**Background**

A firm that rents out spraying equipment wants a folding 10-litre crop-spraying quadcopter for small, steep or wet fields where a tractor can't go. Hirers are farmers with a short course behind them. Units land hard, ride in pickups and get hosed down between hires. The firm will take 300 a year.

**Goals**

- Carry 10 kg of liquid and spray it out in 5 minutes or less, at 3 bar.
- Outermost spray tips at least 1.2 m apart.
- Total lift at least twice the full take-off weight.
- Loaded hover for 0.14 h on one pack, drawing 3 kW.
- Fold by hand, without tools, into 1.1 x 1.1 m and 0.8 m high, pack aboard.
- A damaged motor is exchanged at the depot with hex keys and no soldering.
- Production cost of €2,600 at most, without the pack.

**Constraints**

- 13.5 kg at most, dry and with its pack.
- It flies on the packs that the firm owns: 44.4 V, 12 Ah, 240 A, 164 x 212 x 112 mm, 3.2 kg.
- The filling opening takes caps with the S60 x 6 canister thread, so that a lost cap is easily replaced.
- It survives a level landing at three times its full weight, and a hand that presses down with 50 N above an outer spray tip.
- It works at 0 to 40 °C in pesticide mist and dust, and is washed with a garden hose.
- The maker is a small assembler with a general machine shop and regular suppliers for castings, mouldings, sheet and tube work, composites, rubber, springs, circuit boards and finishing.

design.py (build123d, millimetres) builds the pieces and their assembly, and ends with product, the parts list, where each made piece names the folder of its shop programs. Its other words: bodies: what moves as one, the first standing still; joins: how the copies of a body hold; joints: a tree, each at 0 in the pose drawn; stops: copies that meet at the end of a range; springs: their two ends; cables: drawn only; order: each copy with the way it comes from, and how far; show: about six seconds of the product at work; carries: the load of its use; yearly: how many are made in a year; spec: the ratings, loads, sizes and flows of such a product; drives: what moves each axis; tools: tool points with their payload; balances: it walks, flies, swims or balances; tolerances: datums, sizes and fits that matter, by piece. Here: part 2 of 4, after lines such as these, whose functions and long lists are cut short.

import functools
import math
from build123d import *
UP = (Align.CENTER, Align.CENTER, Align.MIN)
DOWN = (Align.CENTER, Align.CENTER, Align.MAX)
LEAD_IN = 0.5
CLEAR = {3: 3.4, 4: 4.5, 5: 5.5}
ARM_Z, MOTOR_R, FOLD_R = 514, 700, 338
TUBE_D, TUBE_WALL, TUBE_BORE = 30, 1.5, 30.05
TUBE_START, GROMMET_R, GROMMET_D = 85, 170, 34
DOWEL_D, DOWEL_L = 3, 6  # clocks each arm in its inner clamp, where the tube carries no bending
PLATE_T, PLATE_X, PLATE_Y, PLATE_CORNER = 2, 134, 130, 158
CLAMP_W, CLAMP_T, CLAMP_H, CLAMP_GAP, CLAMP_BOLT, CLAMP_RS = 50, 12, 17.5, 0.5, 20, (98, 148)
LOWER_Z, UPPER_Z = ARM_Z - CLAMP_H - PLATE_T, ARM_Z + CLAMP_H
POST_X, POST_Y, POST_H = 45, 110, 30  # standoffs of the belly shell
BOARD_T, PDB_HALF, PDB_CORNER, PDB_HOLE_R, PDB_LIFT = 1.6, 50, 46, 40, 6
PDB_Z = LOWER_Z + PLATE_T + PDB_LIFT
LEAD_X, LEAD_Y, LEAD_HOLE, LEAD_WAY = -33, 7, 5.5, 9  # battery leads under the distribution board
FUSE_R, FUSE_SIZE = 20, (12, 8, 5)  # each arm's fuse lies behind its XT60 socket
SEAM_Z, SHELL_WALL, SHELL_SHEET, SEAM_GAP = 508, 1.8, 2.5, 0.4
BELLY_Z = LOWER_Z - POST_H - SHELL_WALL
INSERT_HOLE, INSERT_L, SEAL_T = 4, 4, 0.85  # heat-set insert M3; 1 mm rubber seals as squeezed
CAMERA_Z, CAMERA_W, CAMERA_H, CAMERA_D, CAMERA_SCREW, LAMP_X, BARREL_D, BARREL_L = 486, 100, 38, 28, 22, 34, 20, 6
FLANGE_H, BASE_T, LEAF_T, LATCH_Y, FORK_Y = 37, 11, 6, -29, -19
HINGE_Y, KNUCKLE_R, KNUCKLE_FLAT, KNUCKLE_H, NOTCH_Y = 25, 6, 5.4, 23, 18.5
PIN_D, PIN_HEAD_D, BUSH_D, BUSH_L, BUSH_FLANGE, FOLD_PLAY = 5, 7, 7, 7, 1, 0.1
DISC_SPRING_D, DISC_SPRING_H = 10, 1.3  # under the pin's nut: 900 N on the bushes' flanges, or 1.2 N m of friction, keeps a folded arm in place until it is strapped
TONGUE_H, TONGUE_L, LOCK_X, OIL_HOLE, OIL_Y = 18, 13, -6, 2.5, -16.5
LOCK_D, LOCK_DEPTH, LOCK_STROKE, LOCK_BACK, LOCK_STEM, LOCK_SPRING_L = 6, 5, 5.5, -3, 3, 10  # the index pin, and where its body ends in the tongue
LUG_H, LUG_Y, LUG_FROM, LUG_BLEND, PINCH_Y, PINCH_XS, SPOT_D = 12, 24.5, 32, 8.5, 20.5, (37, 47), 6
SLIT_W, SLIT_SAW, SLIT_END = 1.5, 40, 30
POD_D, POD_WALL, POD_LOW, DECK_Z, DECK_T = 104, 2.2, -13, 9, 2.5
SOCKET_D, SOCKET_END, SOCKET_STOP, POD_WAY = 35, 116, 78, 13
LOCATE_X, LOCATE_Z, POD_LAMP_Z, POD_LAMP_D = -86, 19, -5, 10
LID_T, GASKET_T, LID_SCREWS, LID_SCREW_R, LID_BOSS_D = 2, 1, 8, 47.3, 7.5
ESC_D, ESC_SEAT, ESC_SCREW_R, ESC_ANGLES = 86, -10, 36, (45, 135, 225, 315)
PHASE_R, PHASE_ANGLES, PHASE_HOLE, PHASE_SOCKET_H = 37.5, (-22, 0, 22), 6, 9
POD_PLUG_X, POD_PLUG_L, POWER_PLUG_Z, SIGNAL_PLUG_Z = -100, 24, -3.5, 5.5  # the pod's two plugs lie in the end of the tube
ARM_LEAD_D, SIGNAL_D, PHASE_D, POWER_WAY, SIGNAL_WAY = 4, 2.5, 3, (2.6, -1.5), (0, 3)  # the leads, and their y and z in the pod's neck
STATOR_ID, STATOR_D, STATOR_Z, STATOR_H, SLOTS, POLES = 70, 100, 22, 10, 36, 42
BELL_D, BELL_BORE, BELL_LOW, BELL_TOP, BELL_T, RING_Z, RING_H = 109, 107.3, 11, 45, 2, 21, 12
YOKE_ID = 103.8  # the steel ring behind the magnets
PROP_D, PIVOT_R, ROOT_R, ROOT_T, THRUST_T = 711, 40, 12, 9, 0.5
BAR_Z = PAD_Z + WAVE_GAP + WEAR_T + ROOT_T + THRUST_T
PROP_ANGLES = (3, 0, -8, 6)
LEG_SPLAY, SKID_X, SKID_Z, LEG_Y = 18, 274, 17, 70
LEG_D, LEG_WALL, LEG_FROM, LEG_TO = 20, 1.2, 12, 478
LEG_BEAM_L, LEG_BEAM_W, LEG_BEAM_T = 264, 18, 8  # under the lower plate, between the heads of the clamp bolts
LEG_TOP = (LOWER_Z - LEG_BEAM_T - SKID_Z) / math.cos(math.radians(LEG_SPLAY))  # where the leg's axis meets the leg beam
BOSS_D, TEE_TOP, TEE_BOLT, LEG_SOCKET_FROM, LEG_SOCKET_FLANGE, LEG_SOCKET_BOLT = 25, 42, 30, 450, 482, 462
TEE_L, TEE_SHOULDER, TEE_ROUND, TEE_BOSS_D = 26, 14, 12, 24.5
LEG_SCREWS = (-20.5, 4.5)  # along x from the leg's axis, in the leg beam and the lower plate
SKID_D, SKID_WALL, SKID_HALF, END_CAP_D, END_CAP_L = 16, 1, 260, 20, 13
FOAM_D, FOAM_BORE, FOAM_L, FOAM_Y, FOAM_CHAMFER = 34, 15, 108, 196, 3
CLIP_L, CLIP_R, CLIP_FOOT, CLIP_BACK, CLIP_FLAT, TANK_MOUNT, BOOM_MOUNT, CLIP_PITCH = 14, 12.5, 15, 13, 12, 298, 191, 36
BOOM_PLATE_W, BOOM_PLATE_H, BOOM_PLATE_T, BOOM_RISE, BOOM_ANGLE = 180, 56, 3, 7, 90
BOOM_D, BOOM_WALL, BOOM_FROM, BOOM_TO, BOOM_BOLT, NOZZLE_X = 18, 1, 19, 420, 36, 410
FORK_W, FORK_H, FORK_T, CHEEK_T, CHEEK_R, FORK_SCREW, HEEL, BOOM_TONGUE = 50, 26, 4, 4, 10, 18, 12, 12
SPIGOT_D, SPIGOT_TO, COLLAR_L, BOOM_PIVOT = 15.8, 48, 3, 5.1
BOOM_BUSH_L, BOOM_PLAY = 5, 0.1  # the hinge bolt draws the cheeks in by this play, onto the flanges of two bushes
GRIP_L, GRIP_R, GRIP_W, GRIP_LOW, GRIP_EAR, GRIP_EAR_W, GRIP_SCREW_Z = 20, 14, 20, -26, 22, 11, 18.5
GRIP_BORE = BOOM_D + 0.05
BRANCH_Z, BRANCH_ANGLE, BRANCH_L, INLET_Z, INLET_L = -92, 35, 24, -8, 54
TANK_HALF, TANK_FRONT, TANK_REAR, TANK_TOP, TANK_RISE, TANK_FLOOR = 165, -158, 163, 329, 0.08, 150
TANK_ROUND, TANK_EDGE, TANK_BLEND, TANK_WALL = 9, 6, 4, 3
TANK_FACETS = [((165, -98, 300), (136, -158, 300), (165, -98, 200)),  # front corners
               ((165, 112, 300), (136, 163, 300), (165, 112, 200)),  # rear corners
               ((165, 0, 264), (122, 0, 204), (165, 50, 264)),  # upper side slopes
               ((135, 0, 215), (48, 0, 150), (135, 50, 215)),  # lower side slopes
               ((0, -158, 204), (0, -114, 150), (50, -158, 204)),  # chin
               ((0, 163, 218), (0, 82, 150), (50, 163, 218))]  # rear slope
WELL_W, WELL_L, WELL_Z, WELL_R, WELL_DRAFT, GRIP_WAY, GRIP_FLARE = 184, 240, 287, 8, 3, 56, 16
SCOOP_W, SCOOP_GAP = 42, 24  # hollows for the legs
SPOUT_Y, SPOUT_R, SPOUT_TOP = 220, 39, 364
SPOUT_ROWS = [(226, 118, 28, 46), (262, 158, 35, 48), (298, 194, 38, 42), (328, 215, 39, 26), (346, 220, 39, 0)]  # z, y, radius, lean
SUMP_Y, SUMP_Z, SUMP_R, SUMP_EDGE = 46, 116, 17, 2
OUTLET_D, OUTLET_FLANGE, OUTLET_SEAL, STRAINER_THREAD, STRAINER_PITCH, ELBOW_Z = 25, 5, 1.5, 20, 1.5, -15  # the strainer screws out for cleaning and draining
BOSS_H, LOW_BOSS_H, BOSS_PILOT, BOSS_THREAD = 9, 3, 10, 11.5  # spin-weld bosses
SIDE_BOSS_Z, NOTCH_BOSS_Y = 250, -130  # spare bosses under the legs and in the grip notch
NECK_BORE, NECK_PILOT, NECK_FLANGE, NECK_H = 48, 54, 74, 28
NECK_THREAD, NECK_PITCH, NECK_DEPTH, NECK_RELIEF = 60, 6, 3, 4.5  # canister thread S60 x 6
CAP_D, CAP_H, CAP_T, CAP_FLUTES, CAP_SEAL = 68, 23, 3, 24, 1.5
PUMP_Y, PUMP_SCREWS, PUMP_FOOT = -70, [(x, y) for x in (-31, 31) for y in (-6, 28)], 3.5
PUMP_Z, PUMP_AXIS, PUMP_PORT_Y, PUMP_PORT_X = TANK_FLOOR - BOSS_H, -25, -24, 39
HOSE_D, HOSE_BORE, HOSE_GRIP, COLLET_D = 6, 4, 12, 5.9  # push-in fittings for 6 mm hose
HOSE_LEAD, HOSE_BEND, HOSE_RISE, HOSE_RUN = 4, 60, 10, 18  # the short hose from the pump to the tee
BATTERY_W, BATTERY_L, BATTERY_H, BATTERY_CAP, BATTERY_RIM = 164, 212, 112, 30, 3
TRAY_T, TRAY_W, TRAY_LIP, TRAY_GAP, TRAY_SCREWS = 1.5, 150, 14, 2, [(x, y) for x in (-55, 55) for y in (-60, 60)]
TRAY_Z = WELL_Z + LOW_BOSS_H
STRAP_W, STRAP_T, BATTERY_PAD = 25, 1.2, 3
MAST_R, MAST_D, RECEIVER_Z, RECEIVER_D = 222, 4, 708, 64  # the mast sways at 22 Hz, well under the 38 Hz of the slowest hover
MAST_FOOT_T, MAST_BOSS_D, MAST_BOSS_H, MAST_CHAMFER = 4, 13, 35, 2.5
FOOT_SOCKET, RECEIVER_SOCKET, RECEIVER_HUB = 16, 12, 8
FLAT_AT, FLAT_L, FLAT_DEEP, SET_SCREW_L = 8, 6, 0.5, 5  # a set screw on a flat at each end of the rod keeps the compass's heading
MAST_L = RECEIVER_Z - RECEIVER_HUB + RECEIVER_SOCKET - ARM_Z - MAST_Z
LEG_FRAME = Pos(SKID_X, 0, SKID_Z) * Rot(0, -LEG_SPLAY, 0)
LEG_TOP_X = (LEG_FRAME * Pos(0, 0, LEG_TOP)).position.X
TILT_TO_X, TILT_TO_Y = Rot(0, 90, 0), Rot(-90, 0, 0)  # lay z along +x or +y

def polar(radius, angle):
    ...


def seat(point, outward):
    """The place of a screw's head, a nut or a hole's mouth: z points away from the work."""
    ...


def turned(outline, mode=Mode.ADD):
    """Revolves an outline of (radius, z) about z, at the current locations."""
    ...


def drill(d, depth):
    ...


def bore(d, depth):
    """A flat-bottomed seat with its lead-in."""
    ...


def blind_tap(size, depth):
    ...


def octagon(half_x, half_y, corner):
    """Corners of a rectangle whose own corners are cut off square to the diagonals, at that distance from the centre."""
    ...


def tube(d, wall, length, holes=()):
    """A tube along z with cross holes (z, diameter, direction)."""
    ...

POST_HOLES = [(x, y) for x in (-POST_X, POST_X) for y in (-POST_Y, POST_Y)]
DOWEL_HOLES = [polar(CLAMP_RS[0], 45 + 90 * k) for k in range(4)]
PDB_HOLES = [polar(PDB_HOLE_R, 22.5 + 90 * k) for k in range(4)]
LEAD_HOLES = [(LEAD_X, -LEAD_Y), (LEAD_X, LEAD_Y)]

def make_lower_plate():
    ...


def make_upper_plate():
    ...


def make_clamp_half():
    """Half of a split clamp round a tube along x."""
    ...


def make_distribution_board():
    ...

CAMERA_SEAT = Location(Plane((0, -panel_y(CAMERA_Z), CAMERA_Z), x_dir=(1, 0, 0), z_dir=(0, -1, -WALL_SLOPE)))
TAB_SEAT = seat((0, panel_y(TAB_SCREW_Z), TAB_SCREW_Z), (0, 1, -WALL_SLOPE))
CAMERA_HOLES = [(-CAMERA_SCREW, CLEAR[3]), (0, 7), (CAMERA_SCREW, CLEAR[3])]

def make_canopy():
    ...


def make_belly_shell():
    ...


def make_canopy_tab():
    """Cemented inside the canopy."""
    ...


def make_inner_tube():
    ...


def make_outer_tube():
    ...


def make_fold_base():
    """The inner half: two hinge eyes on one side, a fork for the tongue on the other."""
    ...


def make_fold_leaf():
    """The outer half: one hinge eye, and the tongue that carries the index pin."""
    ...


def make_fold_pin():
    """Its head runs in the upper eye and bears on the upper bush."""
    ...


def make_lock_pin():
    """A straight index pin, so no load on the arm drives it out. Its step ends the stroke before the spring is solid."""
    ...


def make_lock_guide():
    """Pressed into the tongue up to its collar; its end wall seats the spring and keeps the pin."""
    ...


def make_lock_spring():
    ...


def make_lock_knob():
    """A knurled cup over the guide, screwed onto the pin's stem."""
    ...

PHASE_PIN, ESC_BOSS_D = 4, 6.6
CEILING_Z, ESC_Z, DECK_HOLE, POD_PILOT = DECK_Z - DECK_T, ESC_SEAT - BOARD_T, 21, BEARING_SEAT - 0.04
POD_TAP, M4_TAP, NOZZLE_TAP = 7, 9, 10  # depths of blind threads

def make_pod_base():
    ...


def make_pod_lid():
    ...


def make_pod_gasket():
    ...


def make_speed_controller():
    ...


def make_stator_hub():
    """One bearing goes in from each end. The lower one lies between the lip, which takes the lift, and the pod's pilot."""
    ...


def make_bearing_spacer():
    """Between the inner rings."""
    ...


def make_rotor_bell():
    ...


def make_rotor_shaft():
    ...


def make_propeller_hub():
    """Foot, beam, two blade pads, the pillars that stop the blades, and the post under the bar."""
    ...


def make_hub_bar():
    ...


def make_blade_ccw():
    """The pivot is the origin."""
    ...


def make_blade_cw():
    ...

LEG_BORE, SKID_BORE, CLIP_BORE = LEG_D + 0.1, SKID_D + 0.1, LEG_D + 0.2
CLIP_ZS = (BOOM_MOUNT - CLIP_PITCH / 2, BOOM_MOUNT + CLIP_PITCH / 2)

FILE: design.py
LEG_DRILLING = [(z - LEG_FROM, CLEAR[3], (1, 0, 0)) for z in (TEE_BOLT, LEG_SOCKET_BOLT)] + [(z - LEG_FROM, CLEAR[5], (1, 0, 0)) for z in (*CLIP_ZS, TANK_MOUNT)]
SKID_DRILLING = [(SKID_HALF + y, CLEAR[3], (1, 0, 0)) for y in (-LEG_Y, LEG_Y)]
SOCKET_FACE = Pos(0, 0, LEG_TOP) * Rot(0, LEG_SPLAY, 0)


def make_leg():
    return tube(LEG_D, LEG_WALL, LEG_TO - LEG_FROM, LEG_DRILLING)


def make_skid():
    return tube(SKID_D, SKID_WALL, 2 * SKID_HALF, SKID_DRILLING)


def make_foam_sleeve():
    with BuildPart() as sleeve:
        add(tube(FOAM_D, (FOAM_D - FOAM_BORE) / 2, FOAM_L))
        chamfer(sleeve.edges().filter_by(GeomType.CIRCLE).group_by(SortBy.RADIUS)[-1], FOAM_CHAMFER)
    return sleeve.part


def make_leg_socket():
    """A round socket under a wedge-shaped flange that lies against the leg beam."""
    with BuildPart() as socket:
        with BuildSketch(Plane.XY.offset(LEG_SOCKET_FLANGE)):
            with Locations((-7.5, 0)):
                RectangleRounded(37, BOSS_D + 1, 8)
        extrude(amount=22)
        split(bisect_by=Plane(SOCKET_FACE), keep=Keep.BOTTOM)
        with Locations((0, 0, LEG_SOCKET_FROM)):
            Cylinder(BOSS_D / 2, LEG_SOCKET_FLANGE - LEG_SOCKET_FROM, align=UP)
        with Locations(seat((0, 0, LEG_SOCKET_FROM), (0, 0, -1))):
            bore(LEG_BORE, LEG_TO - LEG_SOCKET_FROM)
        with Locations(seat((BOSS_D / 2, 0, LEG_SOCKET_BOLT), (1, 0, 0))):
            drill(CLEAR[3], BOSS_D)
        with Locations(*[SOCKET_FACE * Pos(x, 0, 0) for x in LEG_SCREWS]):
            blind_tap(4, M4_TAP)
    return socket.part


def make_leg_beam():
    """Joins two opposite leg sockets under the lower plate, along x."""
    with BuildPart() as beam:
        with BuildSketch():
            RectangleRounded(LEG_BEAM_L, LEG_BEAM_W, 2)
            with Locations(*[(side * (LEG_TOP_X + x), 0) for side in (1, -1) for x in LEG_SCREWS]):
                Circle(CLEAR[4] / 2, mode=Mode.SUBTRACT)
        extrude(amount=LEG_BEAM_T)
    return beam.part


def make_skid_tee():
    with BuildPart() as tee:
        with Locations((0, 0, -BOSS_D / 2)):
            Box(BOSS_D, TEE_L, BOSS_D / 2 + TEE_SHOULDER, align=UP)
        fillet(tee.edges().filter_by(Axis.Y).group_by(Axis.Z)[0], TEE_ROUND)
        with Locations((0, 0, TEE_SHOULDER)):
            Cylinder(TEE_BOSS_D / 2, TEE_TOP - TEE_SHOULDER, align=UP)
        with Locations((0, 0, TEE_TOP)):
            bore(LEG_BORE, TEE_TOP - LEG_FROM)
        with Locations(seat((0, TEE_L / 2, 0), (0, 1, 0)), seat((0, -TEE_L / 2, 0), (0, -1, 0))):
            bore(SKID_BORE, TEE_L / 2)
        with Locations(*[seat((BOSS_D / 2, 0, z), (1, 0, 0)) for z in (0, TEE_BOLT)]):
            drill(CLEAR[3], BOSS_D)
    return tee.part


def make_leg_clip():
    """A slice of an extrusion; its foot at +x bears on the tank or the boom plate."""
    with BuildPart() as clip:
        with BuildSketch():
            Circle(CLIP_R)
            with Locations(((CLIP_FOOT - CLIP_BACK) / 2, 0)):
                RectangleRounded(CLIP_FOOT + CLIP_BACK, CLIP_FLAT, 0.8)
            Circle(CLIP_BORE / 2, mode=Mode.SUBTRACT)
        extrude(amount=CLIP_L / 2, both=True)
        with Locations(seat((CLIP_FOOT, 0, 0), (1, 0, 0))):
            drill(CLEAR[5], CLIP_FOOT + CLIP_BACK)
    return clip.part


# ================================================================ Booms

BOOM_PLATE_DRILLING = [([(y, z) for y in (-LEG_Y, LEG_Y) for z in (-CLIP_PITCH / 2, CLIP_PITCH / 2)], CLEAR[5]), ([(-FORK_SCREW, 0), (FORK_SCREW, 0)], CLEAR[4])]
FORK_GAP, FORK_PIN = BOOM_TONGUE + 2 * BUSH_FLANGE + BOOM_PLAY, FORK_T + HEEL
BOOM_DRILLING = [(BOOM_BOLT - BOOM_FROM, CLEAR[3], (1, 0, 0))]


def make_boom_plate():
    with BuildPart() as plate:
        with BuildSketch():
            RectangleRounded(BOOM_PLATE_W, BOOM_PLATE_H, 2)
            for places, d in BOOM_PLATE_DRILLING:
                with Locations(*places):
                    Circle(d / 2, mode=Mode.SUBTRACT)
        extrude(amount=BOOM_PLATE_T)
    return plate.part


def make_boom_fork():
    """z points away from the plate; the hinge runs along x."""
    with BuildPart() as fork:
        with BuildSketch(Plane.YZ):
            with Locations((0, FORK_PIN)):
                Circle(CHEEK_R)
            with Locations((0, FORK_PIN / 2)):
                Rectangle(2 * CHEEK_R, FORK_PIN)
        extrude(amount=FORK_GAP / 2 + CHEEK_T, both=True)
        Box(FORK_GAP, FORK_H, 2 * FORK_PIN, align=UP, mode=Mode.SUBTRACT)
        with BuildSketch():
            RectangleRounded(FORK_W, FORK_H, 4)
            with Locations((-FORK_SCREW, 0), (FORK_SCREW, 0)):
                Circle(CLEAR[4] / 2, mode=Mode.SUBTRACT)
        extrude(amount=FORK_T)
        with Locations(seat((FORK_W / 2, 0, FORK_PIN), (1, 0, 0))):
            drill(BOOM_PIVOT, FORK_W)
    return fork.part


COLLAR_X = BOOM_FROM - COLLAR_L


def boom_tongue():
    """Its two corners meet the fork's floor: the lower one with the boom down, the upper one with it raised."""
    floor, corner, heel = 180 + LEG_SPLAY - BOOM_RISE, HEEL * math.sqrt(2), HEEL - 0.4
    with BuildSketch(Plane.XZ) as tongue:
        with BuildLine():
            Polyline(polar(heel, floor), polar(corner, floor + 45), (COLLAR_X, -BOOM_D / 2 - 0.5), (COLLAR_X, HEEL), polar(corner, floor - BOOM_ANGLE - 45), polar(heel, floor - BOOM_ANGLE))
            RadiusArc(polar(heel, floor), polar(heel, floor - BOOM_ANGLE), heel)
        make_face()
        Circle(BUSH_D / 2, mode=Mode.SUBTRACT)
    return tongue.sketch


def make_boom_root():
    with BuildPart() as root:
        extrude(boom_tongue(), BOOM_TONGUE / 2, both=True)
        with Locations(TILT_TO_X):
            turned([(0, COLLAR_X), (BOOM_D / 2, COLLAR_X), (BOOM_D / 2, BOOM_FROM), (SPIGOT_D / 2, BOOM_FROM), (SPIGOT_D / 2, SPIGOT_TO - LEAD_IN), (SPIGOT_D / 2 - LEAD_IN, SPIGOT_TO), (0, SPIGOT_TO)])
        with Locations((BOOM_BOLT, 0, BOOM_D / 2)):
            drill(CLEAR[3], BOOM_D)
    return root.part


def make_boom_tube():
    return tube(BOOM_D, BOOM_WALL, BOOM_TO - BOOM_FROM, BOOM_DRILLING)


def grip_section():
    with BuildSketch(Plane.YZ) as section:
        Circle(GRIP_R)
        with Locations((0, GRIP_LOW / 2)):
            Rectangle(GRIP_W, -GRIP_LOW)
        with Locations((0, GRIP_EAR / 2)):
            Rectangle(GRIP_EAR_W, GRIP_EAR)
        fillet([v for v in section.vertices() if abs(math.hypot(v.X, v.Y) - GRIP_R) < 0.01 and abs(v.Y) > 1], 4.5)
    return section.sketch


def make_nozzle_clamp():
    """A slit collar on the boom, along x, with the nozzle's stud in its foot."""
    with BuildPart() as clamp:
        extrude(grip_section(), GRIP_L / 2, both=True)
        with Locations(seat((GRIP_L / 2, 0, 0), (1, 0, 0))):
            bore(GRIP_BORE, GRIP_L)
        Box(GRIP_L, SLIT_W, GRIP_EAR, align=UP, mode=Mode.SUBTRACT)
        with Locations(seat((0, GRIP_EAR_W, GRIP_SCREW_Z), (0, 1, 0))):
            drill(CLEAR[3], 2 * GRIP_EAR_W)
        with Locations(seat((0, 0, GRIP_LOW), (0, 0, -1))):
            blind_tap(8, NOZZLE_TAP)
    return clamp.part


# ================================================================ Tank

SIDES = [Rot(0, 0, 0), Rot(0, 0, 180)]
LEGS = [side * LEG_FRAME * Pos(0, y, 0) for side in SIDES for y in (-LEG_Y, LEG_Y)]
TANK_BOSSES = [leg * Pos(-SCOOP_GAP, 0, TANK_MOUNT) * TILT_TO_X for leg in LEGS] + [seat((x, PUMP_Y + y, TANK_FLOOR), (0, 0, -1)) for x, y in PUMP_SCREWS]
SLOPE_TOP = Vector(TANK_FACETS[2][0])
SLOPE = Vector(TANK_FACETS[2][1]) - SLOPE_TOP
SIDE_BOSSES = [side * seat(SLOPE_TOP + SLOPE * ((SIDE_BOSS_Z - SLOPE_TOP.Z) / SLOPE.Z) + Vector(0, y, 0), (-SLOPE.Z, 0, SLOPE.X)) for side in SIDES for y in (-LEG_Y, LEG_Y)]
LOW_BOSSES = [*(Pos(x, y, WELL_Z) for x, y in TRAY_SCREWS), Pos(0, NOTCH_BOSS_Y, WELL_Z), *SIDE_BOSSES]


@functools.cache
def tank_hull():
    """The faceted body, less its edge radius all round."""
    middle = Vector(0, 0, 260)
    top = ((0, 0, TANK_TOP), (0, 100, TANK_TOP + 100 * TANK_RISE), (50, 0, TANK_TOP))
    with BuildPart() as hull:
        with Locations((0, (TANK_FRONT + TANK_REAR) / 2, TANK_FLOOR + TANK_ROUND)):
            Box(2 * (TANK_HALF - TANK_ROUND), TANK_REAR - TANK_FRONT - 2 * TANK_ROUND, TANK_TOP, align=UP)
        for facet in (top, *TANK_FACETS):
            for side in (1, -1) if facet[0][0] else (1,):
                a, b, c = (Vector(side * x, y, z) for x, y, z in facet)
                inward = (b - a).cross(c - a).normalized()
                inward *= math.copysign(1, inward.dot(middle - a))
                split(bisect_by=Plane(a + inward * TANK_ROUND, z_dir=inward), keep=Keep.TOP)
    return hull.part


def rounded_block(width, length, height, radius):
    with BuildPart() as block:
        Box(width, length, height, align=UP)
        fillet(block.edges(), radius)
    return block.part


def leg_scoops(wall=0.0):
    return [leg * Pos(40 - SCOOP_GAP - wall, 0, 200) * rounded_block(80, SCOOP_W + 2 * wall, 220, 7 + wall) for leg in LEGS]


def battery_well(wall=0.0, deep=70):
    """The well and the grip notch have one floor, so whatever gets in runs out at the front."""
    out = wall + deep * math.tan(math.radians(WELL_DRAFT))
    with BuildPart() as well:
        with BuildSketch(Plane.XY.offset(WELL_Z - wall + deep)) as plan:
            RectangleRounded(WELL_W + 2 * out, WELL_L + 2 * out, WELL_R + 2 + out)
            with Locations((0, TANK_FRONT)):
                RectangleRounded(GRIP_WAY + 2 * out, 120, WELL_R + 2 + out)
            fillet([v for v in plan.vertices() if abs(v.X) < GRIP_WAY and abs(v.Y + WELL_L / 2 + out) < 0.01], GRIP_FLARE - out)
        extrude(amount=-deep, taper=WELL_DRAFT)
        fillet(well.edges().group_by(Axis.Z)[0], WELL_R + wall)
    return well.part


@functools.cache
def tank_body(wall=0.0):
    """The tank as a solid; with wall, the room inside it."""
    with BuildPart() as tank:
        add(tank_hull())
        offset(amount=TANK_ROUND - wall, kind=Kind.ARC)
        for z, y, radius, lean in SPOUT_ROWS:
            with BuildSketch(Plane.XY.offset(z)):
                with Locations((0, y)):
                    Ellipse(radius - wall, radius - wall / math.cos(math.radians(lean)))
        loft()
        fillet(tank.edges(Select.NEW), TANK_BLEND + wall)
        with Locations((0, SPOUT_Y, SPOUT_ROWS[-1][0])):
            Cylinder(SPOUT_R - wall, SPOUT_TOP - SPOUT_ROWS[-1][0] - wall, align=UP)
        with Locations((0, SUMP_Y, SUMP_Z + wall)):
            Cone(SUMP_R - 0.7 * wall, SUMP_R + 16 - 1.06 * wall, 46 - wall, align=UP)
        fillet(tank.edges(Select.NEW), TANK_EDGE + wall)
        if SUMP_EDGE > wall:
            fillet(tank.edges().group_by(Axis.Z)[0], SUMP_EDGE - wall)
        add(battery_well(wall), mode=Mode.SUBTRACT)
        fillet(tank.edges(Select.NEW), TANK_EDGE - wall)
        add(leg_scoops(wall), mode=Mode.SUBTRACT)
        fillet(tank.edges(Select.NEW), TANK_BLEND - wall)
    return tank.part


def make_tank():
    with BuildPart() as tank:
        add(tank_body())
        add(tank_body(TANK_WALL), mode=Mode.SUBTRACT)
        with Locations((0, SPOUT_Y, SPOUT_TOP)):
            drill(NECK_PILOT, 5)
        with Locations(seat((0, SUMP_Y, SUMP_Z), (0, 0, -1))):
            drill(OUTLET_D, 5)
        with Locations(*TANK_BOSSES, *LOW_BOSSES):
            drill(BOSS_PILOT, 5)
    return tank.part


NECK_ROOT = NECK_THREAD / 2 - NECK_DEPTH
NECK_ABOVE = [(NECK_ROOT + 0.5, NECK_H), (NECK_THREAD / 2, NECK_H - NECK_DEPTH + 0.5), (NECK_THREAD / 2, 4 + NECK_RELIEF), (NECK_ROOT - 0.1, 4 + NECK_RELIEF), (NECK_ROOT - 0.1, 4), (NECK_FLANGE / 2, 4), (NECK_FLANGE / 2, 0)]
NECK_BELOW = [(NECK_PILOT / 2 - LEAD_IN, -4), (NECK_PILOT / 2, LEAD_IN - 4), (NECK_PILOT / 2, 0)]
CAP_THREAD = CAP_H - CAP_T - NECK_RELIEF
CAP_INSIDE = [(NECK_THREAD / 2, 0), (NECK_THREAD / 2, CAP_THREAD), (NECK_THREAD / 2 + 0.3, CAP_THREAD), (NECK_THREAD / 2 + 0.3, CAP_H - CAP_T), (0.75, CAP_H - CAP_T), (0.75, CAP_H)]
CAP_OUTSIDE = [(CAP_D / 2 - 2, CAP_H), (CAP_D / 2, CAP_H - 2), (CAP_D / 2, 0)]
CAP_Z = SPOUT_TOP + NECK_H + 0.8 * CAP_SEAL + CAP_T - CAP_H
FLUTE_D, FLUTE_R, FLUTE_L = 6, CAP_D / 2 + 2, 17


def make_filler_neck():
    """Spin-welded into the spout."""
    with BuildPart() as neck:
        turned([(NECK_BORE / 2, NECK_H), *NECK_ABOVE, *NECK_BELOW[::-1], (NECK_BORE / 2, -4)])
    return neck.part


def make_filler_cap():
    """Fluted, with a vent in the middle."""
    with BuildPart() as cap:
        turned(CAP_OUTSIDE + CAP_INSIDE)
        with Locations((0, 0, CAP_H)):
            with PolarLocations(FLUTE_R, CAP_FLUTES):
                drill(FLUTE_D, FLUTE_L)
    return cap.part


TRAY_HALF = BATTERY_L / 2 + TRAY_GAP  # to the inside of the lips
TRAY_WINDOWS = [((0, y), 84, 48) for y in (-52, 52)]


def make_battery_tray():
    with BuildPart() as tray:
        with BuildSketch(Plane.YZ) as section:
            with Locations((0, 20)):
                RectangleRounded(2 * (TRAY_HALF + TRAY_T), 40, 2 * TRAY_T)
                RectangleRounded(2 * TRAY_HALF, 40 - 2 * TRAY_T, TRAY_T, mode=Mode.SUBTRACT)
            with Locations((0, TRAY_LIP + 20)):
                Rectangle(3 * TRAY_HALF, 40, mode=Mode.SUBTRACT)
        extrude(amount=TRAY_W / 2, both=True)
        with BuildSketch():
            for at, width, length in TRAY_WINDOWS:
                with Locations(at):
                    RectangleRounded(width, length, 8)
            with Locations(*TRAY_SCREWS):
                Circle(CLEAR[5] / 2)
        extrude(amount=TRAY_T, mode=Mode.SUBTRACT)
    return tray.part


# ================================================================ Mast

def make_mast_foot():
    with BuildPart() as foot:
        with BuildSketch():
            RectangleRounded(MAST_BOSS_D + 1, CLAMP_W, 4)
            with Locations((0, -CLAMP_BOLT), (0, CLAMP_BOLT)):
                Circle(CLEAR[4] / 2, mode=Mode.SUBTRACT)
        extrude(amount=MAST_FOOT_T)
        Cylinder(MAST_BOSS_D / 2, MAST_BOSS_H, align=UP)
        chamfer(foot.edges().group_by(Axis.Z)[-1], MAST_CHAMFER)
        with Locations((0, 0, MAST_BOSS_H)):
            drill(MAST_D + 0.1, FOOT_SOCKET)
        with Locations(seat((MAST_BOSS_D / 2, 0, MAST_BOSS_H - FOOT_SOCKET + FLAT_AT), (1, 0, 0))):
            drill(3, MAST_BOSS_D / 2)
    return foot.part


def make_mast_rod():
    with BuildPart() as rod:
        Cylinder(MAST_D / 2, MAST_L, align=UP)
        chamfer(rod.edges().filter_by(GeomType.CIRCLE), LEAD_IN)
        with Locations((MAST_D / 2, 0, FLAT_AT), (MAST_D / 2, 0, MAST_L - FLAT_AT)):
            Box(2 * FLAT_DEEP, MAST_D, FLAT_L, mode=Mode.SUBTRACT)
    return rod.part


# ================================================================ Standard parts

CAP_HEAD = {3: (5.5, 3, 2.5), 4: (7, 4, 3), 5: (8.5, 5, 4)}  # ISO 4762: diameter, height, key
BUTTON_HEAD = {3: (5.7, 1.65, 2), 4: (7.6, 2.2, 2.5), 5: (9.5, 2.75, 3)}  # ISO 7380
LOCKNUT = {3: (5.5, 2.4, 4), 4: (7, 3.2, 5), 5: (8, 4.7, 6.2)}  # ISO 10511: across flats, hexagon, height


def key_socket(z, key, depth):
    add(Solid.extrude(Face(Wire.make_polygon([(*polar(key / math.sqrt(3), 60 * k), z) for k in range(6)])), (0, 0, -depth)), mode=Mode.SUBTRACT)


@functools.cache
def make_screw(size, length, button=False):
    d, high, key = (BUTTON_HEAD if button else CAP_HEAD)[size]
    head = [(d / 2, 0.15 * high), (0.44 * d, 0.45 * high), (0.62 * key, high)] if button else [(d / 2, 0.9 * high), (d / 2 - 0.1 * high, high)]
    with BuildPart() as screw:
        turned([(0, -length), (0.38 * size, -length), (size / 2, 0.12 * size - length), (size / 2, 0), (d / 2, 0), *head, (0, high)])
        key_socket(high, key, 0.55 * high)
    return screw.part


@functools.cache
def make_locknut(size):
    flats, hexagon, high = LOCKNUT[size]
    with BuildPart() as nut:
        with BuildSketch():
            RegularPolygon(flats / 2, 6, major_radius=False)
        extrude(amount=hexagon)
        with Locations((0, 0, hexagon)):
            Cone(0.47 * flats, 0.4 * flats, high - hexagon, align=UP)
        with Locations((0, 0, high)):
            drill(size, high)
    return nut.part


@functools.cache
def make_ring(inside, outside, thick):
    """A washer, spacer or bearing ring."""
    return tube(outside, (outside - inside) / 2, thick)


def make_standoff():
    with BuildPart() as post:
        with BuildSketch():
            RegularPolygon(2.75, 6, major_radius=False)
            Circle(1.5, mode=Mode.SUBTRACT)
        extrude(amount=POST_H)
    return post.part


def make_set_screw():
    """ISO 4026, M3."""
    with BuildPart() as screw:
        turned([(0, 0), (1.2, 0), (1.5, -0.3), (1.5, 0.5 - SET_SCREW_L), (1, -SET_SCREW_L), (0, -SET_SCREW_L)])
        key_socket(0, 1.5, 2)
    return screw.part


@functools.cache
def make_pin(d, length, inside=0):
    """A dowel or a sleeve, chamfered at both ends."""
    with BuildPart() as pin:
        turned([(inside / 2, 0), (d / 2 - 0.3, 0), (d / 2, 0.3), (d / 2, length - 0.3), (d / 2 - 0.3, length), (inside / 2, length)])
    return pin.part


@functools.cache
def make_flanged_bush(length, tight):
    inside, outside = PIN_D / 2 + 0.02, (BUSH_D + tight) / 2
    with BuildPart() as bush:
        turned([(inside, BUSH_FLANGE), (5.3 - LEAD_IN, BUSH_FLANGE), (5.3, BUSH_FLANGE - LEAD_IN), (5.3, 0), (outside, 0), (outside, 0.3 - length), (BUSH_D / 2 - 0.3, -length), (inside, -length)])
    return bush.part


def make_grommet():
    with BuildPart() as grommet:
        turned([(0.485 * TUBE_D, -6.5), (19, -6.5), (19, -4), (GROMMET_D / 2 + 0.1, -4), (GROMMET_D / 2 + 0.1, 3), (21, 3), (21, 4.5), (19.5, 6), (0.485 * TUBE_D, 6)])
    return grommet.part


@functools.cache
def make_cord_grommet(cord, hole, wall):
    with BuildPart() as grommet:
        turned([(cord / 2, -1.5), (hole / 2 + 1.1, -1.5), (hole / 2 + 1.1, 0), (hole / 2 + 0.1, 0), (hole / 2 + 0.1, wall), (hole / 2 + 1.7, wall), (hole / 2 + 1.7, wall + 1.5), (cord / 2, wall + 1.5)])
    return grommet.part


def make_pod_grommet():
    """Shuts the pod's neck round its three leads; along x."""
    with BuildPart() as grommet:
        with BuildSketch(Plane.YZ):
            Circle(POD_WAY / 2 + 0.5)
            with Locations(POWER_WAY, (-POWER_WAY[0], POWER_WAY[1])):
                Circle(ARM_LEAD_D / 2, mode=Mode.SUBTRACT)
            with Locations(SIGNAL_WAY):
                Circle(SIGNAL_D / 2, mode=Mode.SUBTRACT)
        extrude(amount=7)
    return grommet.part


def make_boom_plug():
    with BuildPart() as plug:
        turned([(0, -10), (BOOM_D / 2 - 1.6, -10), (BOOM_D / 2 - 0.8, -8), (BOOM_D / 2 - 0.8, 0), (BOOM_D / 2, 0), (BOOM_D / 2, 1.5), (BOOM_D / 2 - 1.5, 2.5), (0, 2.5)])
        with Locations((0, 0, -10)):
            Cylinder(BOOM_D / 2 - 2.5, 10, align=UP, mode=Mode.SUBTRACT)
    return plug.part


def make_pad(width, length, thick, holes=()):
    with BuildPart() as pad:
        with BuildSketch():
            RectangleRounded(width, length, 3)
            for x, d in holes:
                with Locations((x, 0)):
                    Circle(d / 2, mode=Mode.SUBTRACT)
        extrude(amount=thick)
    return pad.part


def make_end_cap():
    with BuildPart() as cap:
        Cylinder(END_CAP_D / 2, END_CAP_L, align=UP)
        fillet(cap.edges().group_by(Axis.Z)[-1], 3)
        Cylinder(SKID_D / 2 - 0.1, END_CAP_L - 3, align=UP, mode=Mode.SUBTRACT)
    return cap.part


@functools.cache
def make_weld_boss(high):
    floor, end = high - BOSS_THREAD, high - BOSS_THREAD - 1.5
    with BuildPart() as boss:
        turned([(0, end), (BOSS_PILOT / 2 - LEAD_IN, end), (BOSS_PILOT / 2, LEAD_IN + end), (BOSS_PILOT / 2, 0), (8, 0), (8, high / 3), (6.5, high), (2.5, high), (2.5, floor), (0, floor)])
    return boss.part


def make_sump_boss():
    with BuildPart() as boss:
        turned([(STRAINER_THREAD / 2, TANK_WALL), (OUTLET_D / 2 - LEAD_IN, TANK_WALL), (OUTLET_D / 2, TANK_WALL - LEAD_IN), (OUTLET_D / 2, 0), (15, 0), (15, -OUTLET_FLANGE), (STRAINER_THREAD / 2, -OUTLET_FLANGE)])
    return boss.part


# ================================================================ Bought units

TOOTH_W, YOKE_R, SHOE_R = 3.2, STATOR_ID / 2 + 3, STATOR_D / 2 - 1.3


def make_stator_core():
    with BuildPart() as core:
        with BuildSketch(Plane.XY.offset(STATOR_Z)):
            Circle(STATOR_D / 2)
            Circle(STATOR_ID / 2, mode=Mode.SUBTRACT)
            with PolarLocations(0, SLOTS, 180 / SLOTS):
                root, shoe = (r * math.tan(math.pi / SLOTS) - TOOTH_W / 2 for r in (YOKE_R, SHOE_R))
                Polygon((YOKE_R, -root), (SHOE_R, -shoe), (SHOE_R, -1), (STATOR_D, -1), (STATOR_D, 1), (SHOE_R, 1), (SHOE_R, shoe), (YOKE_R, root), align=None, mode=Mode.SUBTRACT)
        extrude(amount=STATOR_H)
    return core.part


def make_stator_winding():
    """A coil on each tooth, and the ring of their connections underneath."""
    with BuildPart() as coil:
        with BuildSketch(Plane.YZ.offset(YOKE_R + 1)):
            with Locations((0, STATOR_Z + STATOR_H / 2)):
                Polygon(*octagon(3.2, STATOR_H / 2 + 2.4, 6.4), align=None)
                Rectangle(TOOTH_W + 0.1, STATOR_H, mode=Mode.SUBTRACT)
        extrude(amount=SHOE_R - YOKE_R - 1.6)
    with BuildPart() as winding:
        with PolarLocations(0, SLOTS):
            add(coil.part)
        with Locations((0, 0, STATOR_Z - 3.6)):
            turned([(PHASE_R - 0.5, 0), (YOKE_R + 5, 0), (YOKE_R + 5, 1.5), (PHASE_R - 0.5, 1.5)])
    return winding.part


def make_magnet_ring():
    yoke = YOKE_ID / 2
    with BuildPart() as ring:
        with BuildSketch(Plane.XY.offset(RING_Z)):
            Circle(BELL_BORE / 2 - 0.04)
            Circle(yoke, mode=Mode.SUBTRACT)
            with PolarLocations(yoke - 0.6, POLES):
                Rectangle(1.8, 6)
        extrude(amount=RING_H)
    return ring.part


def make_pod_lamp():
    with BuildPart() as lamp:
        turned([(0, -6), (POD_LAMP_D / 2 - LEAD_IN, -6), (POD_LAMP_D / 2 - 0.06, LEAD_IN - 6), (POD_LAMP_D / 2 - 0.06, 0), (6.5, 0), (6.5, 1), (4.5, 2.2), (0, 2.8)])
    return lamp.part

def make_plug(width, high, length):
    """A keyed right-angle socket with its plug in it; the leads leave toward +x, and the board ends at x = 0."""
    with BuildPart() as plug:
        with BuildSketch(Plane.YZ.offset(-length)) as section:
            with Locations((0, high / 2)):
                Rectangle(width, high)
            chamfer(section.vertices().group_by(Axis.X)[-1], high / 3.5)
        extrude(amount=1.7 * length)
    return plug.part


def make_line_plug(width, high):
    """A keyed plug and socket in a lead, along x."""
    with BuildPart() as plug:
        with BuildSketch(Plane.YZ) as section:
            Rectangle(width, high)
            chamfer(section.vertices().group_by(Axis.X)[-1], high / 3.5)
        extrude(amount=POD_PLUG_L / 2, both=True)
    return plug.part


def make_phase_socket():
    """Stands in the speed controller, whose top is z = 0."""
    with BuildPart() as socket:
        turned([(0, -BOARD_T), (PHASE_PIN / 2 - 0.05, -BOARD_T), (PHASE_PIN / 2 - 0.05, 0), (2.75, 0), (2.75, PHASE_SOCKET_H), (0, PHASE_SOCKET_H)])
        with Locations((0, 0, PHASE_SOCKET_H)):
            bore(PHASE_PIN, PHASE_SOCKET_H - 1)
    return socket.part


def make_phase_pin():
    """On the end of a motor lead. Its cup bears on the grommet in the deck, so the controller plugs on as it is raised to its bosses."""
    top = CEILING_Z - 1.5 - ESC_SEAT
    with BuildPart() as pin:
        turned([(0, 2), (PHASE_PIN / 2 - 0.8, 2), (PHASE_PIN / 2, 3), (PHASE_PIN / 2, PHASE_SOCKET_H + 0.5), (2.5, PHASE_SOCKET_H + 0.5), (2.5, top), (0, top)])
    return pin.part


def make_module(width, length, high):
    """A cased module on its foam pad, with a row of sockets at each end."""
    with BuildPart() as module:
        Box(width, length, high, align=UP)
        fillet(module.edges().filter_by(Axis.Z), 3)
        chamfer(module.edges().group_by(Axis.Z)[-1], 1)
        with Locations((width / 2, 0, high / 2), (-width / 2, 0, high / 2)):
            Box(4, length - 8, high - 6, mode=Mode.SUBTRACT)
    return module.part


def make_camera():
    """z points forward from the belly shell."""
    with BuildPart() as camera:
        with BuildSketch(Plane.XY.offset(2)):
            RectangleRounded(CAMERA_W, CAMERA_H, 16)
        extrude(amount=CAMERA_D)
        fillet(camera.edges().group_by(Axis.Z)[-1], 2.5)
        with BuildSketch(Plane.XY.offset(2)):
            with Locations((0, CAMERA_H / 2 - 3)):
                RectangleRounded(40, 12, 4)
        extrude(amount=CAMERA_D - 4)
        with Locations((0, 0, SEAL_T)):
            Box(2 * CAMERA_SCREW + 12, 20, 2 - SEAL_T, align=UP)
        with Locations((0, 0, CAMERA_D + 2)):
            Cylinder(BARREL_D / 2, BARREL_L, align=UP)
            with Locations((0, 0, BARREL_L)):
                bore(15, 4)
            with Locations((-LAMP_X, 0), (LAMP_X, 0)):
                bore(18, 3)
        with Locations(*[seat((x, 0, 0), (0, 0, -1)) for x in (-CAMERA_SCREW, CAMERA_SCREW)]):
            drill(3, 8)
    return camera.part


def make_lens(d):
    with BuildPart() as lens:
        turned([(0, 0), (d / 2, 0), (d / 2, 2), (0.3 * d, 3.2), (0, 3.6)])
    return lens.part


RECEIVER_SCREW = Rot(0, 0, 45) * Pos(MAST_BOSS_D / 2, 0, RECEIVER_SOCKET - RECEIVER_HUB - FLAT_AT) * TILT_TO_X


def make_receiver():
    with BuildPart() as receiver:
        with Locations((0, 0, 3)):
            Cylinder(RECEIVER_D / 2, 13, align=UP)
        fillet(receiver.edges().group_by(Axis.Z)[-1], 7)
        fillet(receiver.edges().group_by(Axis.Z)[0], 4)
        with Locations((0, 0, -RECEIVER_HUB)):
            Cylinder(MAST_BOSS_D / 2, RECEIVER_HUB + 3, align=UP)
        with Locations((0, -10, 16)):
            drill(3, 0.6)  # status lamp
        with Locations((0, 0, 15.4)):
            turned([(21.5, 0), (23, 0), (23, 1), (21.5, 1)], Mode.SUBTRACT)
        with Locations((0, 1 - RECEIVER_D / 2, 8)):
            Box(8, 8, 6)
        with Locations(seat((0, 0, -RECEIVER_HUB), (0, 0, -1))):
            bore(MAST_D + 0.1, RECEIVER_SOCKET)
        with Locations(RECEIVER_SCREW):
            drill(3, MAST_BOSS_D / 2)
    return receiver.part


def make_battery_pack():
    """Two stacks of pouch cells in their wrap, with a balancing socket for each on the right side."""
    with BuildPart() as pack:
        with BuildSketch(Plane.XZ):
            with Locations((0, BATTERY_H / 2)):
                RectangleRounded(BATTERY_W - 2 * BATTERY_RIM, BATTERY_H - 2 * BATTERY_RIM, 5)
        extrude(amount=BATTERY_L / 2 - BATTERY_RIM, both=True)
        with Locations(*[(BATTERY_RIM - BATTERY_W / 2, -60, BATTERY_H / 2 + z) for z in (8, 26)]):
            Box(2 * BATTERY_RIM, 12, 14)
    return pack.part


def make_battery_end():
    """The guard over an end of the pack, toward -y: corner bumpers with their screws, two recessed panels and a seam between the stacks."""
    with BuildPart() as guard:
        with BuildSketch(Plane.XZ.offset(BATTERY_L / 2)):
            with Locations((0, BATTERY_H / 2)):
                RectangleRounded(BATTERY_W, BATTERY_H, 8)
        extrude(amount=-BATTERY_CAP)
        chamfer(guard.edges().group_by(Axis.Y)[0], 2)
        add(make_battery_pack(), mode=Mode.SUBTRACT)
        with Locations((0, -BATTERY_L / 2, BATTERY_H / 2)):
            Box(BATTERY_W, 2, 1.5, mode=Mode.SUBTRACT)
        with Locations(*[(0, -BATTERY_L / 2, BATTERY_H / 2 + z) for z in (-27, 27)]):
            Box(80, 3, 42, mode=Mode.SUBTRACT)
        with Locations(*[(x, -BATTERY_L / 2, BATTERY_H / 2) for x in (-54, 54)]):
            Box(3, 3, BATTERY_H, mode=Mode.SUBTRACT)
        with Locations(seat((0, -BATTERY_L / 2, BATTERY_H / 2), (0, -1, 0)) * Rot(0, 0, 90)):
            with GridLocations(134, 66, 2, 2):
                Box(22, 36, 1.5, align=UP)
            with Locations((0, 0, 1.5)), GridLocations(146, 26, 2, 4):
                drill(4, 2)
    return guard.part


def make_battery_handle():
    """The webbing grip across the pack's front."""
    half, front = BATTERY_W / 2 - 4, -BATTERY_L / 2
    with BuildPart() as handle:
        with BuildSketch(Plane.XY.offset(BATTERY_H / 2 - STRAP_W / 2)):
            with BuildLine():
                for drop in (0, 1.5):
                    ThreePointArc((14 - half, front - drop), (0, front - 9 - drop), (half - 14, front - drop))
                for side in (1, -1):
                    Polyline((side * (half - 14), front), (side * half, front), (side * half, front - 1.5), (side * (half - 14), front - 1.5))
            make_face()
        extrude(amount=STRAP_W)
    return handle.part


def make_battery_strap():
    """Round battery and tray, with its buckle on the right side."""
    half, low, high = BATTERY_W / 2 - BATTERY_RIM, -TRAY_T - BATTERY_PAD, BATTERY_H - BATTERY_RIM
    with BuildPart() as strap:
        with BuildSketch(Plane.XZ):
            with Locations((0, (low + high) / 2)):
                RectangleRounded(2 * (half + STRAP_T), high - low + 2 * STRAP_T, 4 + STRAP_T)
                RectangleRounded(2 * half, high - low, 4, mode=Mode.SUBTRACT)
        extrude(amount=STRAP_W / 2, both=True)
        with Locations((-half - 3, 0, BATTERY_H / 2)):
            Box(5, STRAP_W + 8, 22)
    return strap.part


def make_bullet_plug(keys):
    """Plus and minus differ in their keys, so neither enters the other's socket."""
    with BuildPart() as plug:
        turned([(0, -30), (4.5, -30), (6.5, -24), (6.5, -2), (7.5, -2), (7.5, 8), (6.5, 8), (6.5, 24), (4.5, 30), (0, 30)])
        with PolarLocations(7, keys):
            Box(2.6, 2.5, 16)
    return plug.part


def make_pump_case():
    """Foot plate, diaphragm head with its two ports, gear case and the fixed part of the motor; z = 0 is the mounting face."""
    with BuildPart() as pump:
        with BuildSketch():
            RectangleRounded(76, 72, 6)
            with Locations(*PUMP_SCREWS):
                Circle(CLEAR[5] / 2, mode=Mode.SUBTRACT)
        extrude(amount=-PUMP_FOOT)
        with BuildSketch(Plane.XZ.offset(42)) as head:
            with Locations((0, PUMP_AXIS)):
                Polygon(*octagon(24, 23, 28), align=None)
        extrude(amount=-36)
        with Locations(Pos(0, 0, PUMP_AXIS) * TILT_TO_Y):
            turned([(0, -45), (8, -45), (9, -42), (21, -6), (22, -6), (22, 30), (20, 32), (20, 44), (15, 44), (15, 66), (0, 66)])
        with Locations(*[seat((x, -42, PUMP_AXIS + z), (0, 1, 0)) for x in (-16, 16) for z in (-15, 15)]):
            Cylinder(2.8, 2, align=DOWN)
        with Locations(seat((0, -45, PUMP_AXIS), (0, -1, 0))):
            add(make_screw(4, 3, True))  # pressure adjuster
        for side in (1, -1):
            with Locations(seat((0, PUMP_PORT_Y, PUMP_AXIS), (side, 0, 0))):
                turned([(0, 0), (7, 0), (7, 36), (5.5, 36), (5.5, PUMP_PORT_X), (0, PUMP_PORT_X)])
        with Locations(seat((PUMP_PORT_X, PUMP_PORT_Y, PUMP_AXIS), (1, 0, 0))):
            drill(5, 2 * PUMP_PORT_X)
            drill(COLLET_D, HOSE_GRIP)
    return pump.part


def make_pump_rotor():
    with BuildPart() as rotor:
        turned([(15.1, 44.3), (19.5, 44.3), (19.5, 66), (17, 70), (0, 70), (0, 66.1), (15.1, 66.1)])
        with Locations((0, 0, 70)):
            with PolarLocations(10, 6):
                drill(5, 2)
    return rotor.part


STRAINER_SEAT = -OUTLET_FLANGE - 0.85 * OUTLET_SEAL


def make_tank_outlet():
    """Strainer, thread, bowl and a swivelling push-in elbow toward -x; z = 0 is the sump's underside."""
    with BuildPart() as outlet:
        turned([(0, -25), (12, -25), (14, -23), (14, STRAINER_SEAT), (STRAINER_THREAD / 2, STRAINER_SEAT), (STRAINER_THREAD / 2, TANK_WALL - 1), (8, TANK_WALL), (8, 22), (0, 22)])
        with Locations(seat((0, 0, ELBOW_Z), (-1, 0, 0))):
            Cylinder(7, 32, align=UP)
            Cylinder(3, 32, align=UP, mode=Mode.SUBTRACT)
        with Locations((0, 0, 20)):
            drill(12, 39)
        with Locations(*[(0, 0, z) for z in (4.5, 10, 15.5)]):
            Box(20, 6, 2, mode=Mode.SUBTRACT)
    return outlet.part


TEE_INLET, COLLET = 24, [(4, 0), (4, 1.5), (5.5, 1.5), (5.5, 3)]  # outline of a release collar
HOSE_MOUTH = Pos(HOSE_LEAD, 0, HOSE_BEND) * Rot(0, -HOSE_RISE, 0) * Pos(HOSE_RUN, 0, -HOSE_BEND)  # where the pump's hose enters the tee


def make_hose_tee():
    """A push-in Y along x, with its two outlets toward +x."""
    with BuildPart() as tee:
        with BuildSketch(Plane.YZ):
            SlotCenterToCenter(12, 12)
        extrude(amount=20)
        with Locations(TILT_TO_X):
            Cylinder(6, 21, align=DOWN)
            with Locations(seat((0, 0, 3 - TEE_INLET), (0, 0, -1)), (0, -6, 20), (0, 6, 20)):
                turned([(0, 0), *COLLET, (0, 3)])
            with Locations((0, -6, 23), (0, 6, 23)):
                drill(4, 17)
            with Locations((0, 0, 8)):
                drill(4, 32)
                Box(4, 14, 4, mode=Mode.SUBTRACT)
        with Locations(seat((-TEE_INLET, 0, 0), (-1, 0, 0))):
            drill(COLLET_D, HOSE_GRIP)
    return tee.part


def make_pump_hose():
    """From the mouth of the pump's outlet, along x, and up a little into the tee."""
    bend_end = HOSE_MOUTH * Pos(-HOSE_RUN, 0, 0)
    with BuildPart() as hose:
        with BuildLine() as path:
            Line((-HOSE_GRIP, 0, 0), (HOSE_LEAD, 0, 0))
            TangentArc((HOSE_LEAD, 0, 0), bend_end.position, tangent=(1, 0, 0))
            Line(bend_end.position, (HOSE_MOUTH * Pos(HOSE_GRIP, 0, 0)).position)
        with BuildSketch(Plane.YZ.offset(-HOSE_GRIP)):
            Circle(HOSE_D / 2)
            Circle(HOSE_BORE / 2, mode=Mode.SUBTRACT)
        sweep(path=path.line)
    return hose.part


BRANCHES = [Pos(0, 0, BRANCH_Z) * Rot(side * BRANCH_ANGLE, 0, 0) for side in (1, -1)]


def make_nozzle_body():
    """Stud, inlet, anti-drip valve, swivel and two branches; z = 0 bears on the clamp."""
    with BuildPart() as body:
        turned([(0, 8), (3.4, 8), (4, 7.4), (4, 0), (10, 0), (10, -3), (8, -4), (8, -54), (11.5, -55), (11.5, -67), (9.5, -68), (9.5, BRANCH_Z - 3), (5, BRANCH_Z - 7), (0, BRANCH_Z - 7)])
        with Locations(seat((0, 0, INLET_Z), (-1, 0, 0))):
            turned([(0, 0), (4.5, 0), (4.5, 38), (6, 38), (6, INLET_L - 3), *((r, INLET_L - 3 + z) for r, z in COLLET), (0, INLET_L)])
        with Locations(seat((0, 0, -24), (-4, 0, -3))):
            turned([(0, 0), (7.5, 0), (9, 22), (13.5, 24), (13.5, 40), (10, 41), (10, 49), (0, 49)])
            with Locations((0, 0, 26)), PolarLocations(13.5, 8):
                Box(2, 2.5, 13, align=UP)
        with Locations(*BRANCHES):
            Cylinder(7.5, BRANCH_L + 8, align=DOWN)
            drill(5, BRANCH_L + 8)
        with Locations(seat((-INLET_L, 0, INLET_Z), (-1, 0, 0))):
            drill(4, INLET_L)
        with Locations((0, 0, INLET_Z + 2)):
            drill(6, INLET_Z - BRANCH_Z + 4)
    return body.part


def make_nozzle_cap():
    with BuildPart() as cap:
        turned([(7.5, 0), (12, 0), (12, -11), (9.5, -13), (9, -20), (4.5, -20), (4.5, -8), (7.5, -8)])
        with Locations((13, 0, -1), (-13, 0, -1)):
            Box(5, 3, 11, align=DOWN)
    return cap.part


def make_nozzle_tip():
    with BuildPart() as tip:
        turned([(2.5, -8), (4.5, -8), (4.5, -22), (3, -24), (0.5, -24), (0.5, -22), (2.5, -20)])
    return tip.part


# ================================================================ Places

ARMS = [Rot(0, 0, 45 + 90 * k) * Pos(0, 0, ARM_Z) for k in range(4)]
FOLDS = [arm * Pos(FOLD_R, 0, 0) for arm in ARMS]
PODS = [arm * Pos(MOTOR_R, 0, 0) for arm in ARMS]
ROTORS = [Pos(pod.position) * Rot(0, 0, angle) for pod, angle in zip(PODS, PROP_ANGLES)]
PROPS = [rotor * Pos(0, 0, BELL_TOP) for rotor in ROTORS]
PIVOTS = [prop * Rot(0, 0, turn) * Pos(PIVOT_R, 0, 0) for prop in PROPS for turn in (0, 180)]
CLAMPS = [arm * Pos(r, 0, 0) for arm in ARMS for r in CLAMP_RS]
MAST = ARMS[0] * Pos(MAST_R, 0, 0)
BOOM_PLATES = [side * LEG_FRAME * Location(Plane((CLIP_FOOT, 0, BOOM_MOUNT), x_dir=(0, 1, 0), z_dir=(1, 0, 0))) for side in SIDES]
BOOM_HINGE = (LEG_FRAME * Pos(CLIP_FOOT + BOOM_PLATE_T + FORK_PIN, 0, BOOM_MOUNT)).position
BOOMS = [side * Pos(BOOM_HINGE) * Rot(0, -BOOM_RISE, 0) for side in SIDES]
NOZZLES = [boom * Pos(NOZZLE_X, 0, GRIP_LOW) for boom in BOOMS]
SKIDS = [side * LEG_FRAME * TILT_TO_Y for side in SIDES]
LEG_BOLTS = [(BOSS_D / 2, 0), (TEE_BOSS_D / 2, TEE_BOLT), (BOSS_D / 2, LEG_SOCKET_BOLT)]
BATTERY = Pos(0, 0, TRAY_Z + TRAY_T + BATTERY_PAD)
PUMP = Pos(0, PUMP_Y, PUMP_Z)
PUMP_OUTLET = PUMP * Pos(PUMP_PORT_X, PUMP_PORT_Y, PUMP_AXIS)
HOSE_TEE = PUMP_OUTLET * HOSE_MOUTH * Pos(TEE_INLET, 0, 0)
BULLETS = [seat((-128, -84, 386), (4, 3, 4)), seat((-128, -88, 408), (4, 3, 4))]  # plus, minus
BOARD_TOP, DECK_TOP = PDB_Z + BOARD_T, UPPER_Z + PLATE_T
MODULE_Y, MODULE_H = 80, 14
FLIP = Rot(180, 0, 0)
LID_Z = POD_LOW - 0.85 * GASKET_T - LID_T
LOCKS = [fold * seat((LOCK_X, LATCH_Y, 0), (0, -1, 0)) for fold in FOLDS]
BLADES = [pivot * Pos(0, 0, BAR_Z - THRUST_T - ROOT_T / 2) for pivot in PIVOTS]
RECEIVER = Pos(MAST.position.X, MAST.position.Y, RECEIVER_Z)
SUMP = Pos(0, SUMP_Y, SUMP_Z)

if __name__ == "__main__":
    clamp_half, clip, grommet, set_screw = make_clamp_half(), make_leg_clip(), make_grommet(), make_set_screw()
    inner_tube, outer_tube, fold_base, fold_leaf = make_inner_tube(), make_outer_tube(), make_fold_base(), make_fold_leaf()
    fold_pin, lock_pin, lock_guide, lock_knob = make_fold_pin(), make_lock_pin(), make_lock_guide(), make_lock_knob()
    pod_base, pod_lid, pod_gasket, controller, pod_lamp = make_pod_base(), make_pod_lid(), make_pod_gasket(), make_speed_controller(), make_pod_lamp()
    stator_hub, spacer, core, winding = make_stator_hub(), make_bearing_spacer(), make_stator_core(), make_stator_winding()
    bell, shaft, magnets, prop_hub, hub_bar = make_rotor_bell(), make_rotor_shaft(), make_magnet_ring(), make_propeller_hub(), make_hub_bar()
    blade_ccw, blade_cw, phase_socket, phase_pin = make_blade_ccw(), make_blade_cw(), make_phase_socket(), make_phase_pin()
    leg_tube, leg_socket, tee, skid_tube, foam, end_cap = make_leg(), make_leg_socket(), make_skid_tee(), make_skid(), make_foam_sleeve(), make_end_cap()
    boom_plate, boom_fork, boom_root, boom_tube, nozzle_clamp = make_boom_plate(), make_boom_fork(), make_boom_root(), make_boom_tube(), make_nozzle_clamp()
    nozzle_body, nozzle_cap, nozzle_tip, standoff = make_nozzle_body(), make_nozzle_cap(), make_nozzle_tip(), make_standoff()
    xt60, xt30, battery_end, lamp_lens = make_plug(16, 8.4, 18), make_plug(10, 5.2, 13), make_battery_end(), make_lens(18)
    assembly = Compound(children=[
        Pos(0, 0, LOWER_Z) * make_lower_plate(),  # Lower plate-1
        Pos(0, 0, UPPER_Z) * make_upper_plate(),  # Upper plate-1
        *[place * turn * clamp_half for turn in (FLIP, Pos()) for place in (*CLAMPS, MAST)],  # Clamp half
        *[place * Pos(0, y, -CLAMP_H - PLATE_T) * FLIP * make_screw(4, 45) for place in CLAMPS for y in (-CLAMP_BOLT, CLAMP_BOLT)],  # Clamp bolt
        *[place * Pos(0, y, CLAMP_H + PLATE_T) * make_locknut(4) for place in CLAMPS for y in (-CLAMP_BOLT, CLAMP_BOLT)],  # Clamp nut
        *[Pos(x, y, LOWER_Z) * make_pin(DOWEL_D, DOWEL_L) for x, y in DOWEL_HOLES],  # Arm dowel
        *[Pos(x, y, LOWER_Z) * make_cord_grommet(6, LEAD_WAY, PLATE_T) for x, y in LEAD_HOLES],  # Lead grommet
        Pos(0, 0, PDB_Z) * make_distribution_board(),  # Distribution board-1
        *[Pos(x, y, PDB_Z - PDB_LIFT) * make_ring(3.2, 6, PDB_LIFT) for x, y in PDB_HOLES],  # Board spacer
        *[Pos(x, y, BOARD_TOP) * make_screw(3, 16) for x, y in PDB_HOLES],  # Board screw
        *[Pos(x, y, LOWER_Z) * FLIP * make_locknut(3) for x, y in PDB_HOLES],  # Board nut
        *[Rot(0, 0, 45 + 90 * k) * Pos(PDB_CORNER, 0, BOARD_TOP) * xt60 for k in range(4)],  # Arm plug
        *[Rot(0, 0, turn) * Pos(PDB_HALF, 0, BOARD_TOP) * xt30 for turn in (0, 90, 270)],  # Small plug
        *[Rot(0, 0, 45 + 90 * k) * Pos(FUSE_R, 0, BOARD_TOP) * Box(*FUSE_SIZE, align=UP) for k in range(4)],  # Arm fuse
        Pos(0, 0, DECK_TOP) * make_module(56, 42, MODULE_H),  # Flight controller-1
        Pos(0, MODULE_Y, DECK_TOP) * make_module(54, 34, MODULE_H - 1),  # Power module-1
        Pos(0, -MODULE_Y, DECK_TOP) * make_module(52, 38, MODULE_H - 2),  # Radio-1
        make_canopy(),  # Canopy-1
        make_canopy_tab(),  # Canopy tab-1
        TAB_SEAT * Pos(0, 0, -SHELL_WALL - 0.1 - INSERT_L) * make_ring(3, INSERT_HOLE + 0.06, INSERT_L),  # Canopy insert-1
        TAB_SEAT * make_ring(3.2, 7, 1),  # Sealing washer-1
        TAB_SEAT * Pos(0, 0, SEAL_T) * make_screw(3, 8, True),  # Canopy screw-1
        make_belly_shell(),  # Belly shell-1
        *[Pos(x, y, LOWER_Z - POST_H) * standoff for x, y in POST_HOLES],  # Standoff
        *[place * make_screw(3, 8, True) for place in [*(Pos(x, y, LOWER_Z + PLATE_T) for x, y in POST_HOLES), *(Pos(x, y, BELLY_Z) * FLIP for x, y in POST_HOLES)]],  # Standoff screw
        CAMERA_SEAT * make_pad(2 * CAMERA_SCREW + 12, 20, 1, CAMERA_HOLES),  # Camera seal-1
        CAMERA_SEAT * make_camera(),  # Camera-1
        CAMERA_SEAT * Pos(0, 0, CAMERA_D + BARREL_L - 2) * make_lens(15),  # Camera lens-1
        *[CAMERA_SEAT * Pos(x, 0, CAMERA_D - 1) * lamp_lens for x in (-LAMP_X, LAMP_X)],  # Night lamp
        *[CAMERA_SEAT * Pos(x, 0, -SHELL_WALL) * FLIP * make_screw(3, 8, True) for x in (-CAMERA_SCREW, CAMERA_SCREW)],  # Camera screw
        *[arm * Pos(GROMMET_R, 0, 0) * TILT_TO_X * grommet for arm in ARMS],  # Grommet
        *[arm * Pos(TUBE_START, 0, 0) * TILT_TO_X * inner_tube for arm in ARMS],  # Inner tube
        *[fold * fold_base for fold in FOLDS[:2]],  # Rear fold base
        *[fold * fold_base for fold in FOLDS[2:]],  # Front fold base
        *[fold * fold_leaf for fold in FOLDS[:2]],  # Rear fold leaf
        *[fold * fold_leaf for fold in FOLDS[2:]],  # Front fold leaf
        *[fold * Pos(0, HINGE_Y, 0) * turn * Pos(0, 0, KNUCKLE_H / 2) * make_flanged_bush(BUSH_L, 0.02) for fold in FOLDS for turn in (Pos(), FLIP)],  # Fold bush
        *[fold * Pos(0, HINGE_Y, FLANGE_H / 2) * fold_pin for fold in FOLDS],  # Fold pin
        *[fold * Pos(0, HINGE_Y, -FLANGE_H / 2) * FLIP * make_ring(4.2, DISC_SPRING_D, DISC_SPRING_H) for fold in FOLDS],  # Disc spring
        *[fold * Pos(0, HINGE_Y, -FLANGE_H / 2 - DISC_SPRING_H) * FLIP * make_locknut(4) for fold in FOLDS],  # Fold pin nut
        *[lock * lock_guide for lock in LOCKS],  # Lock guide
        *[lock * lock_pin for lock in LOCKS],  # Lock pin
        *[lock * Pos(0, 0, LOCK_BACK) * make_lock_spring() for lock in LOCKS],  # Lock spring
        *[lock * lock_knob for lock in LOCKS],  # Lock knob
        *[fold * Pos(way * x, PINCH_Y, LUG_H / 2) * make_screw(3, 12) for fold in FOLDS for way in (-1, 1) for x in PINCH_XS],  # Fold pinch screw
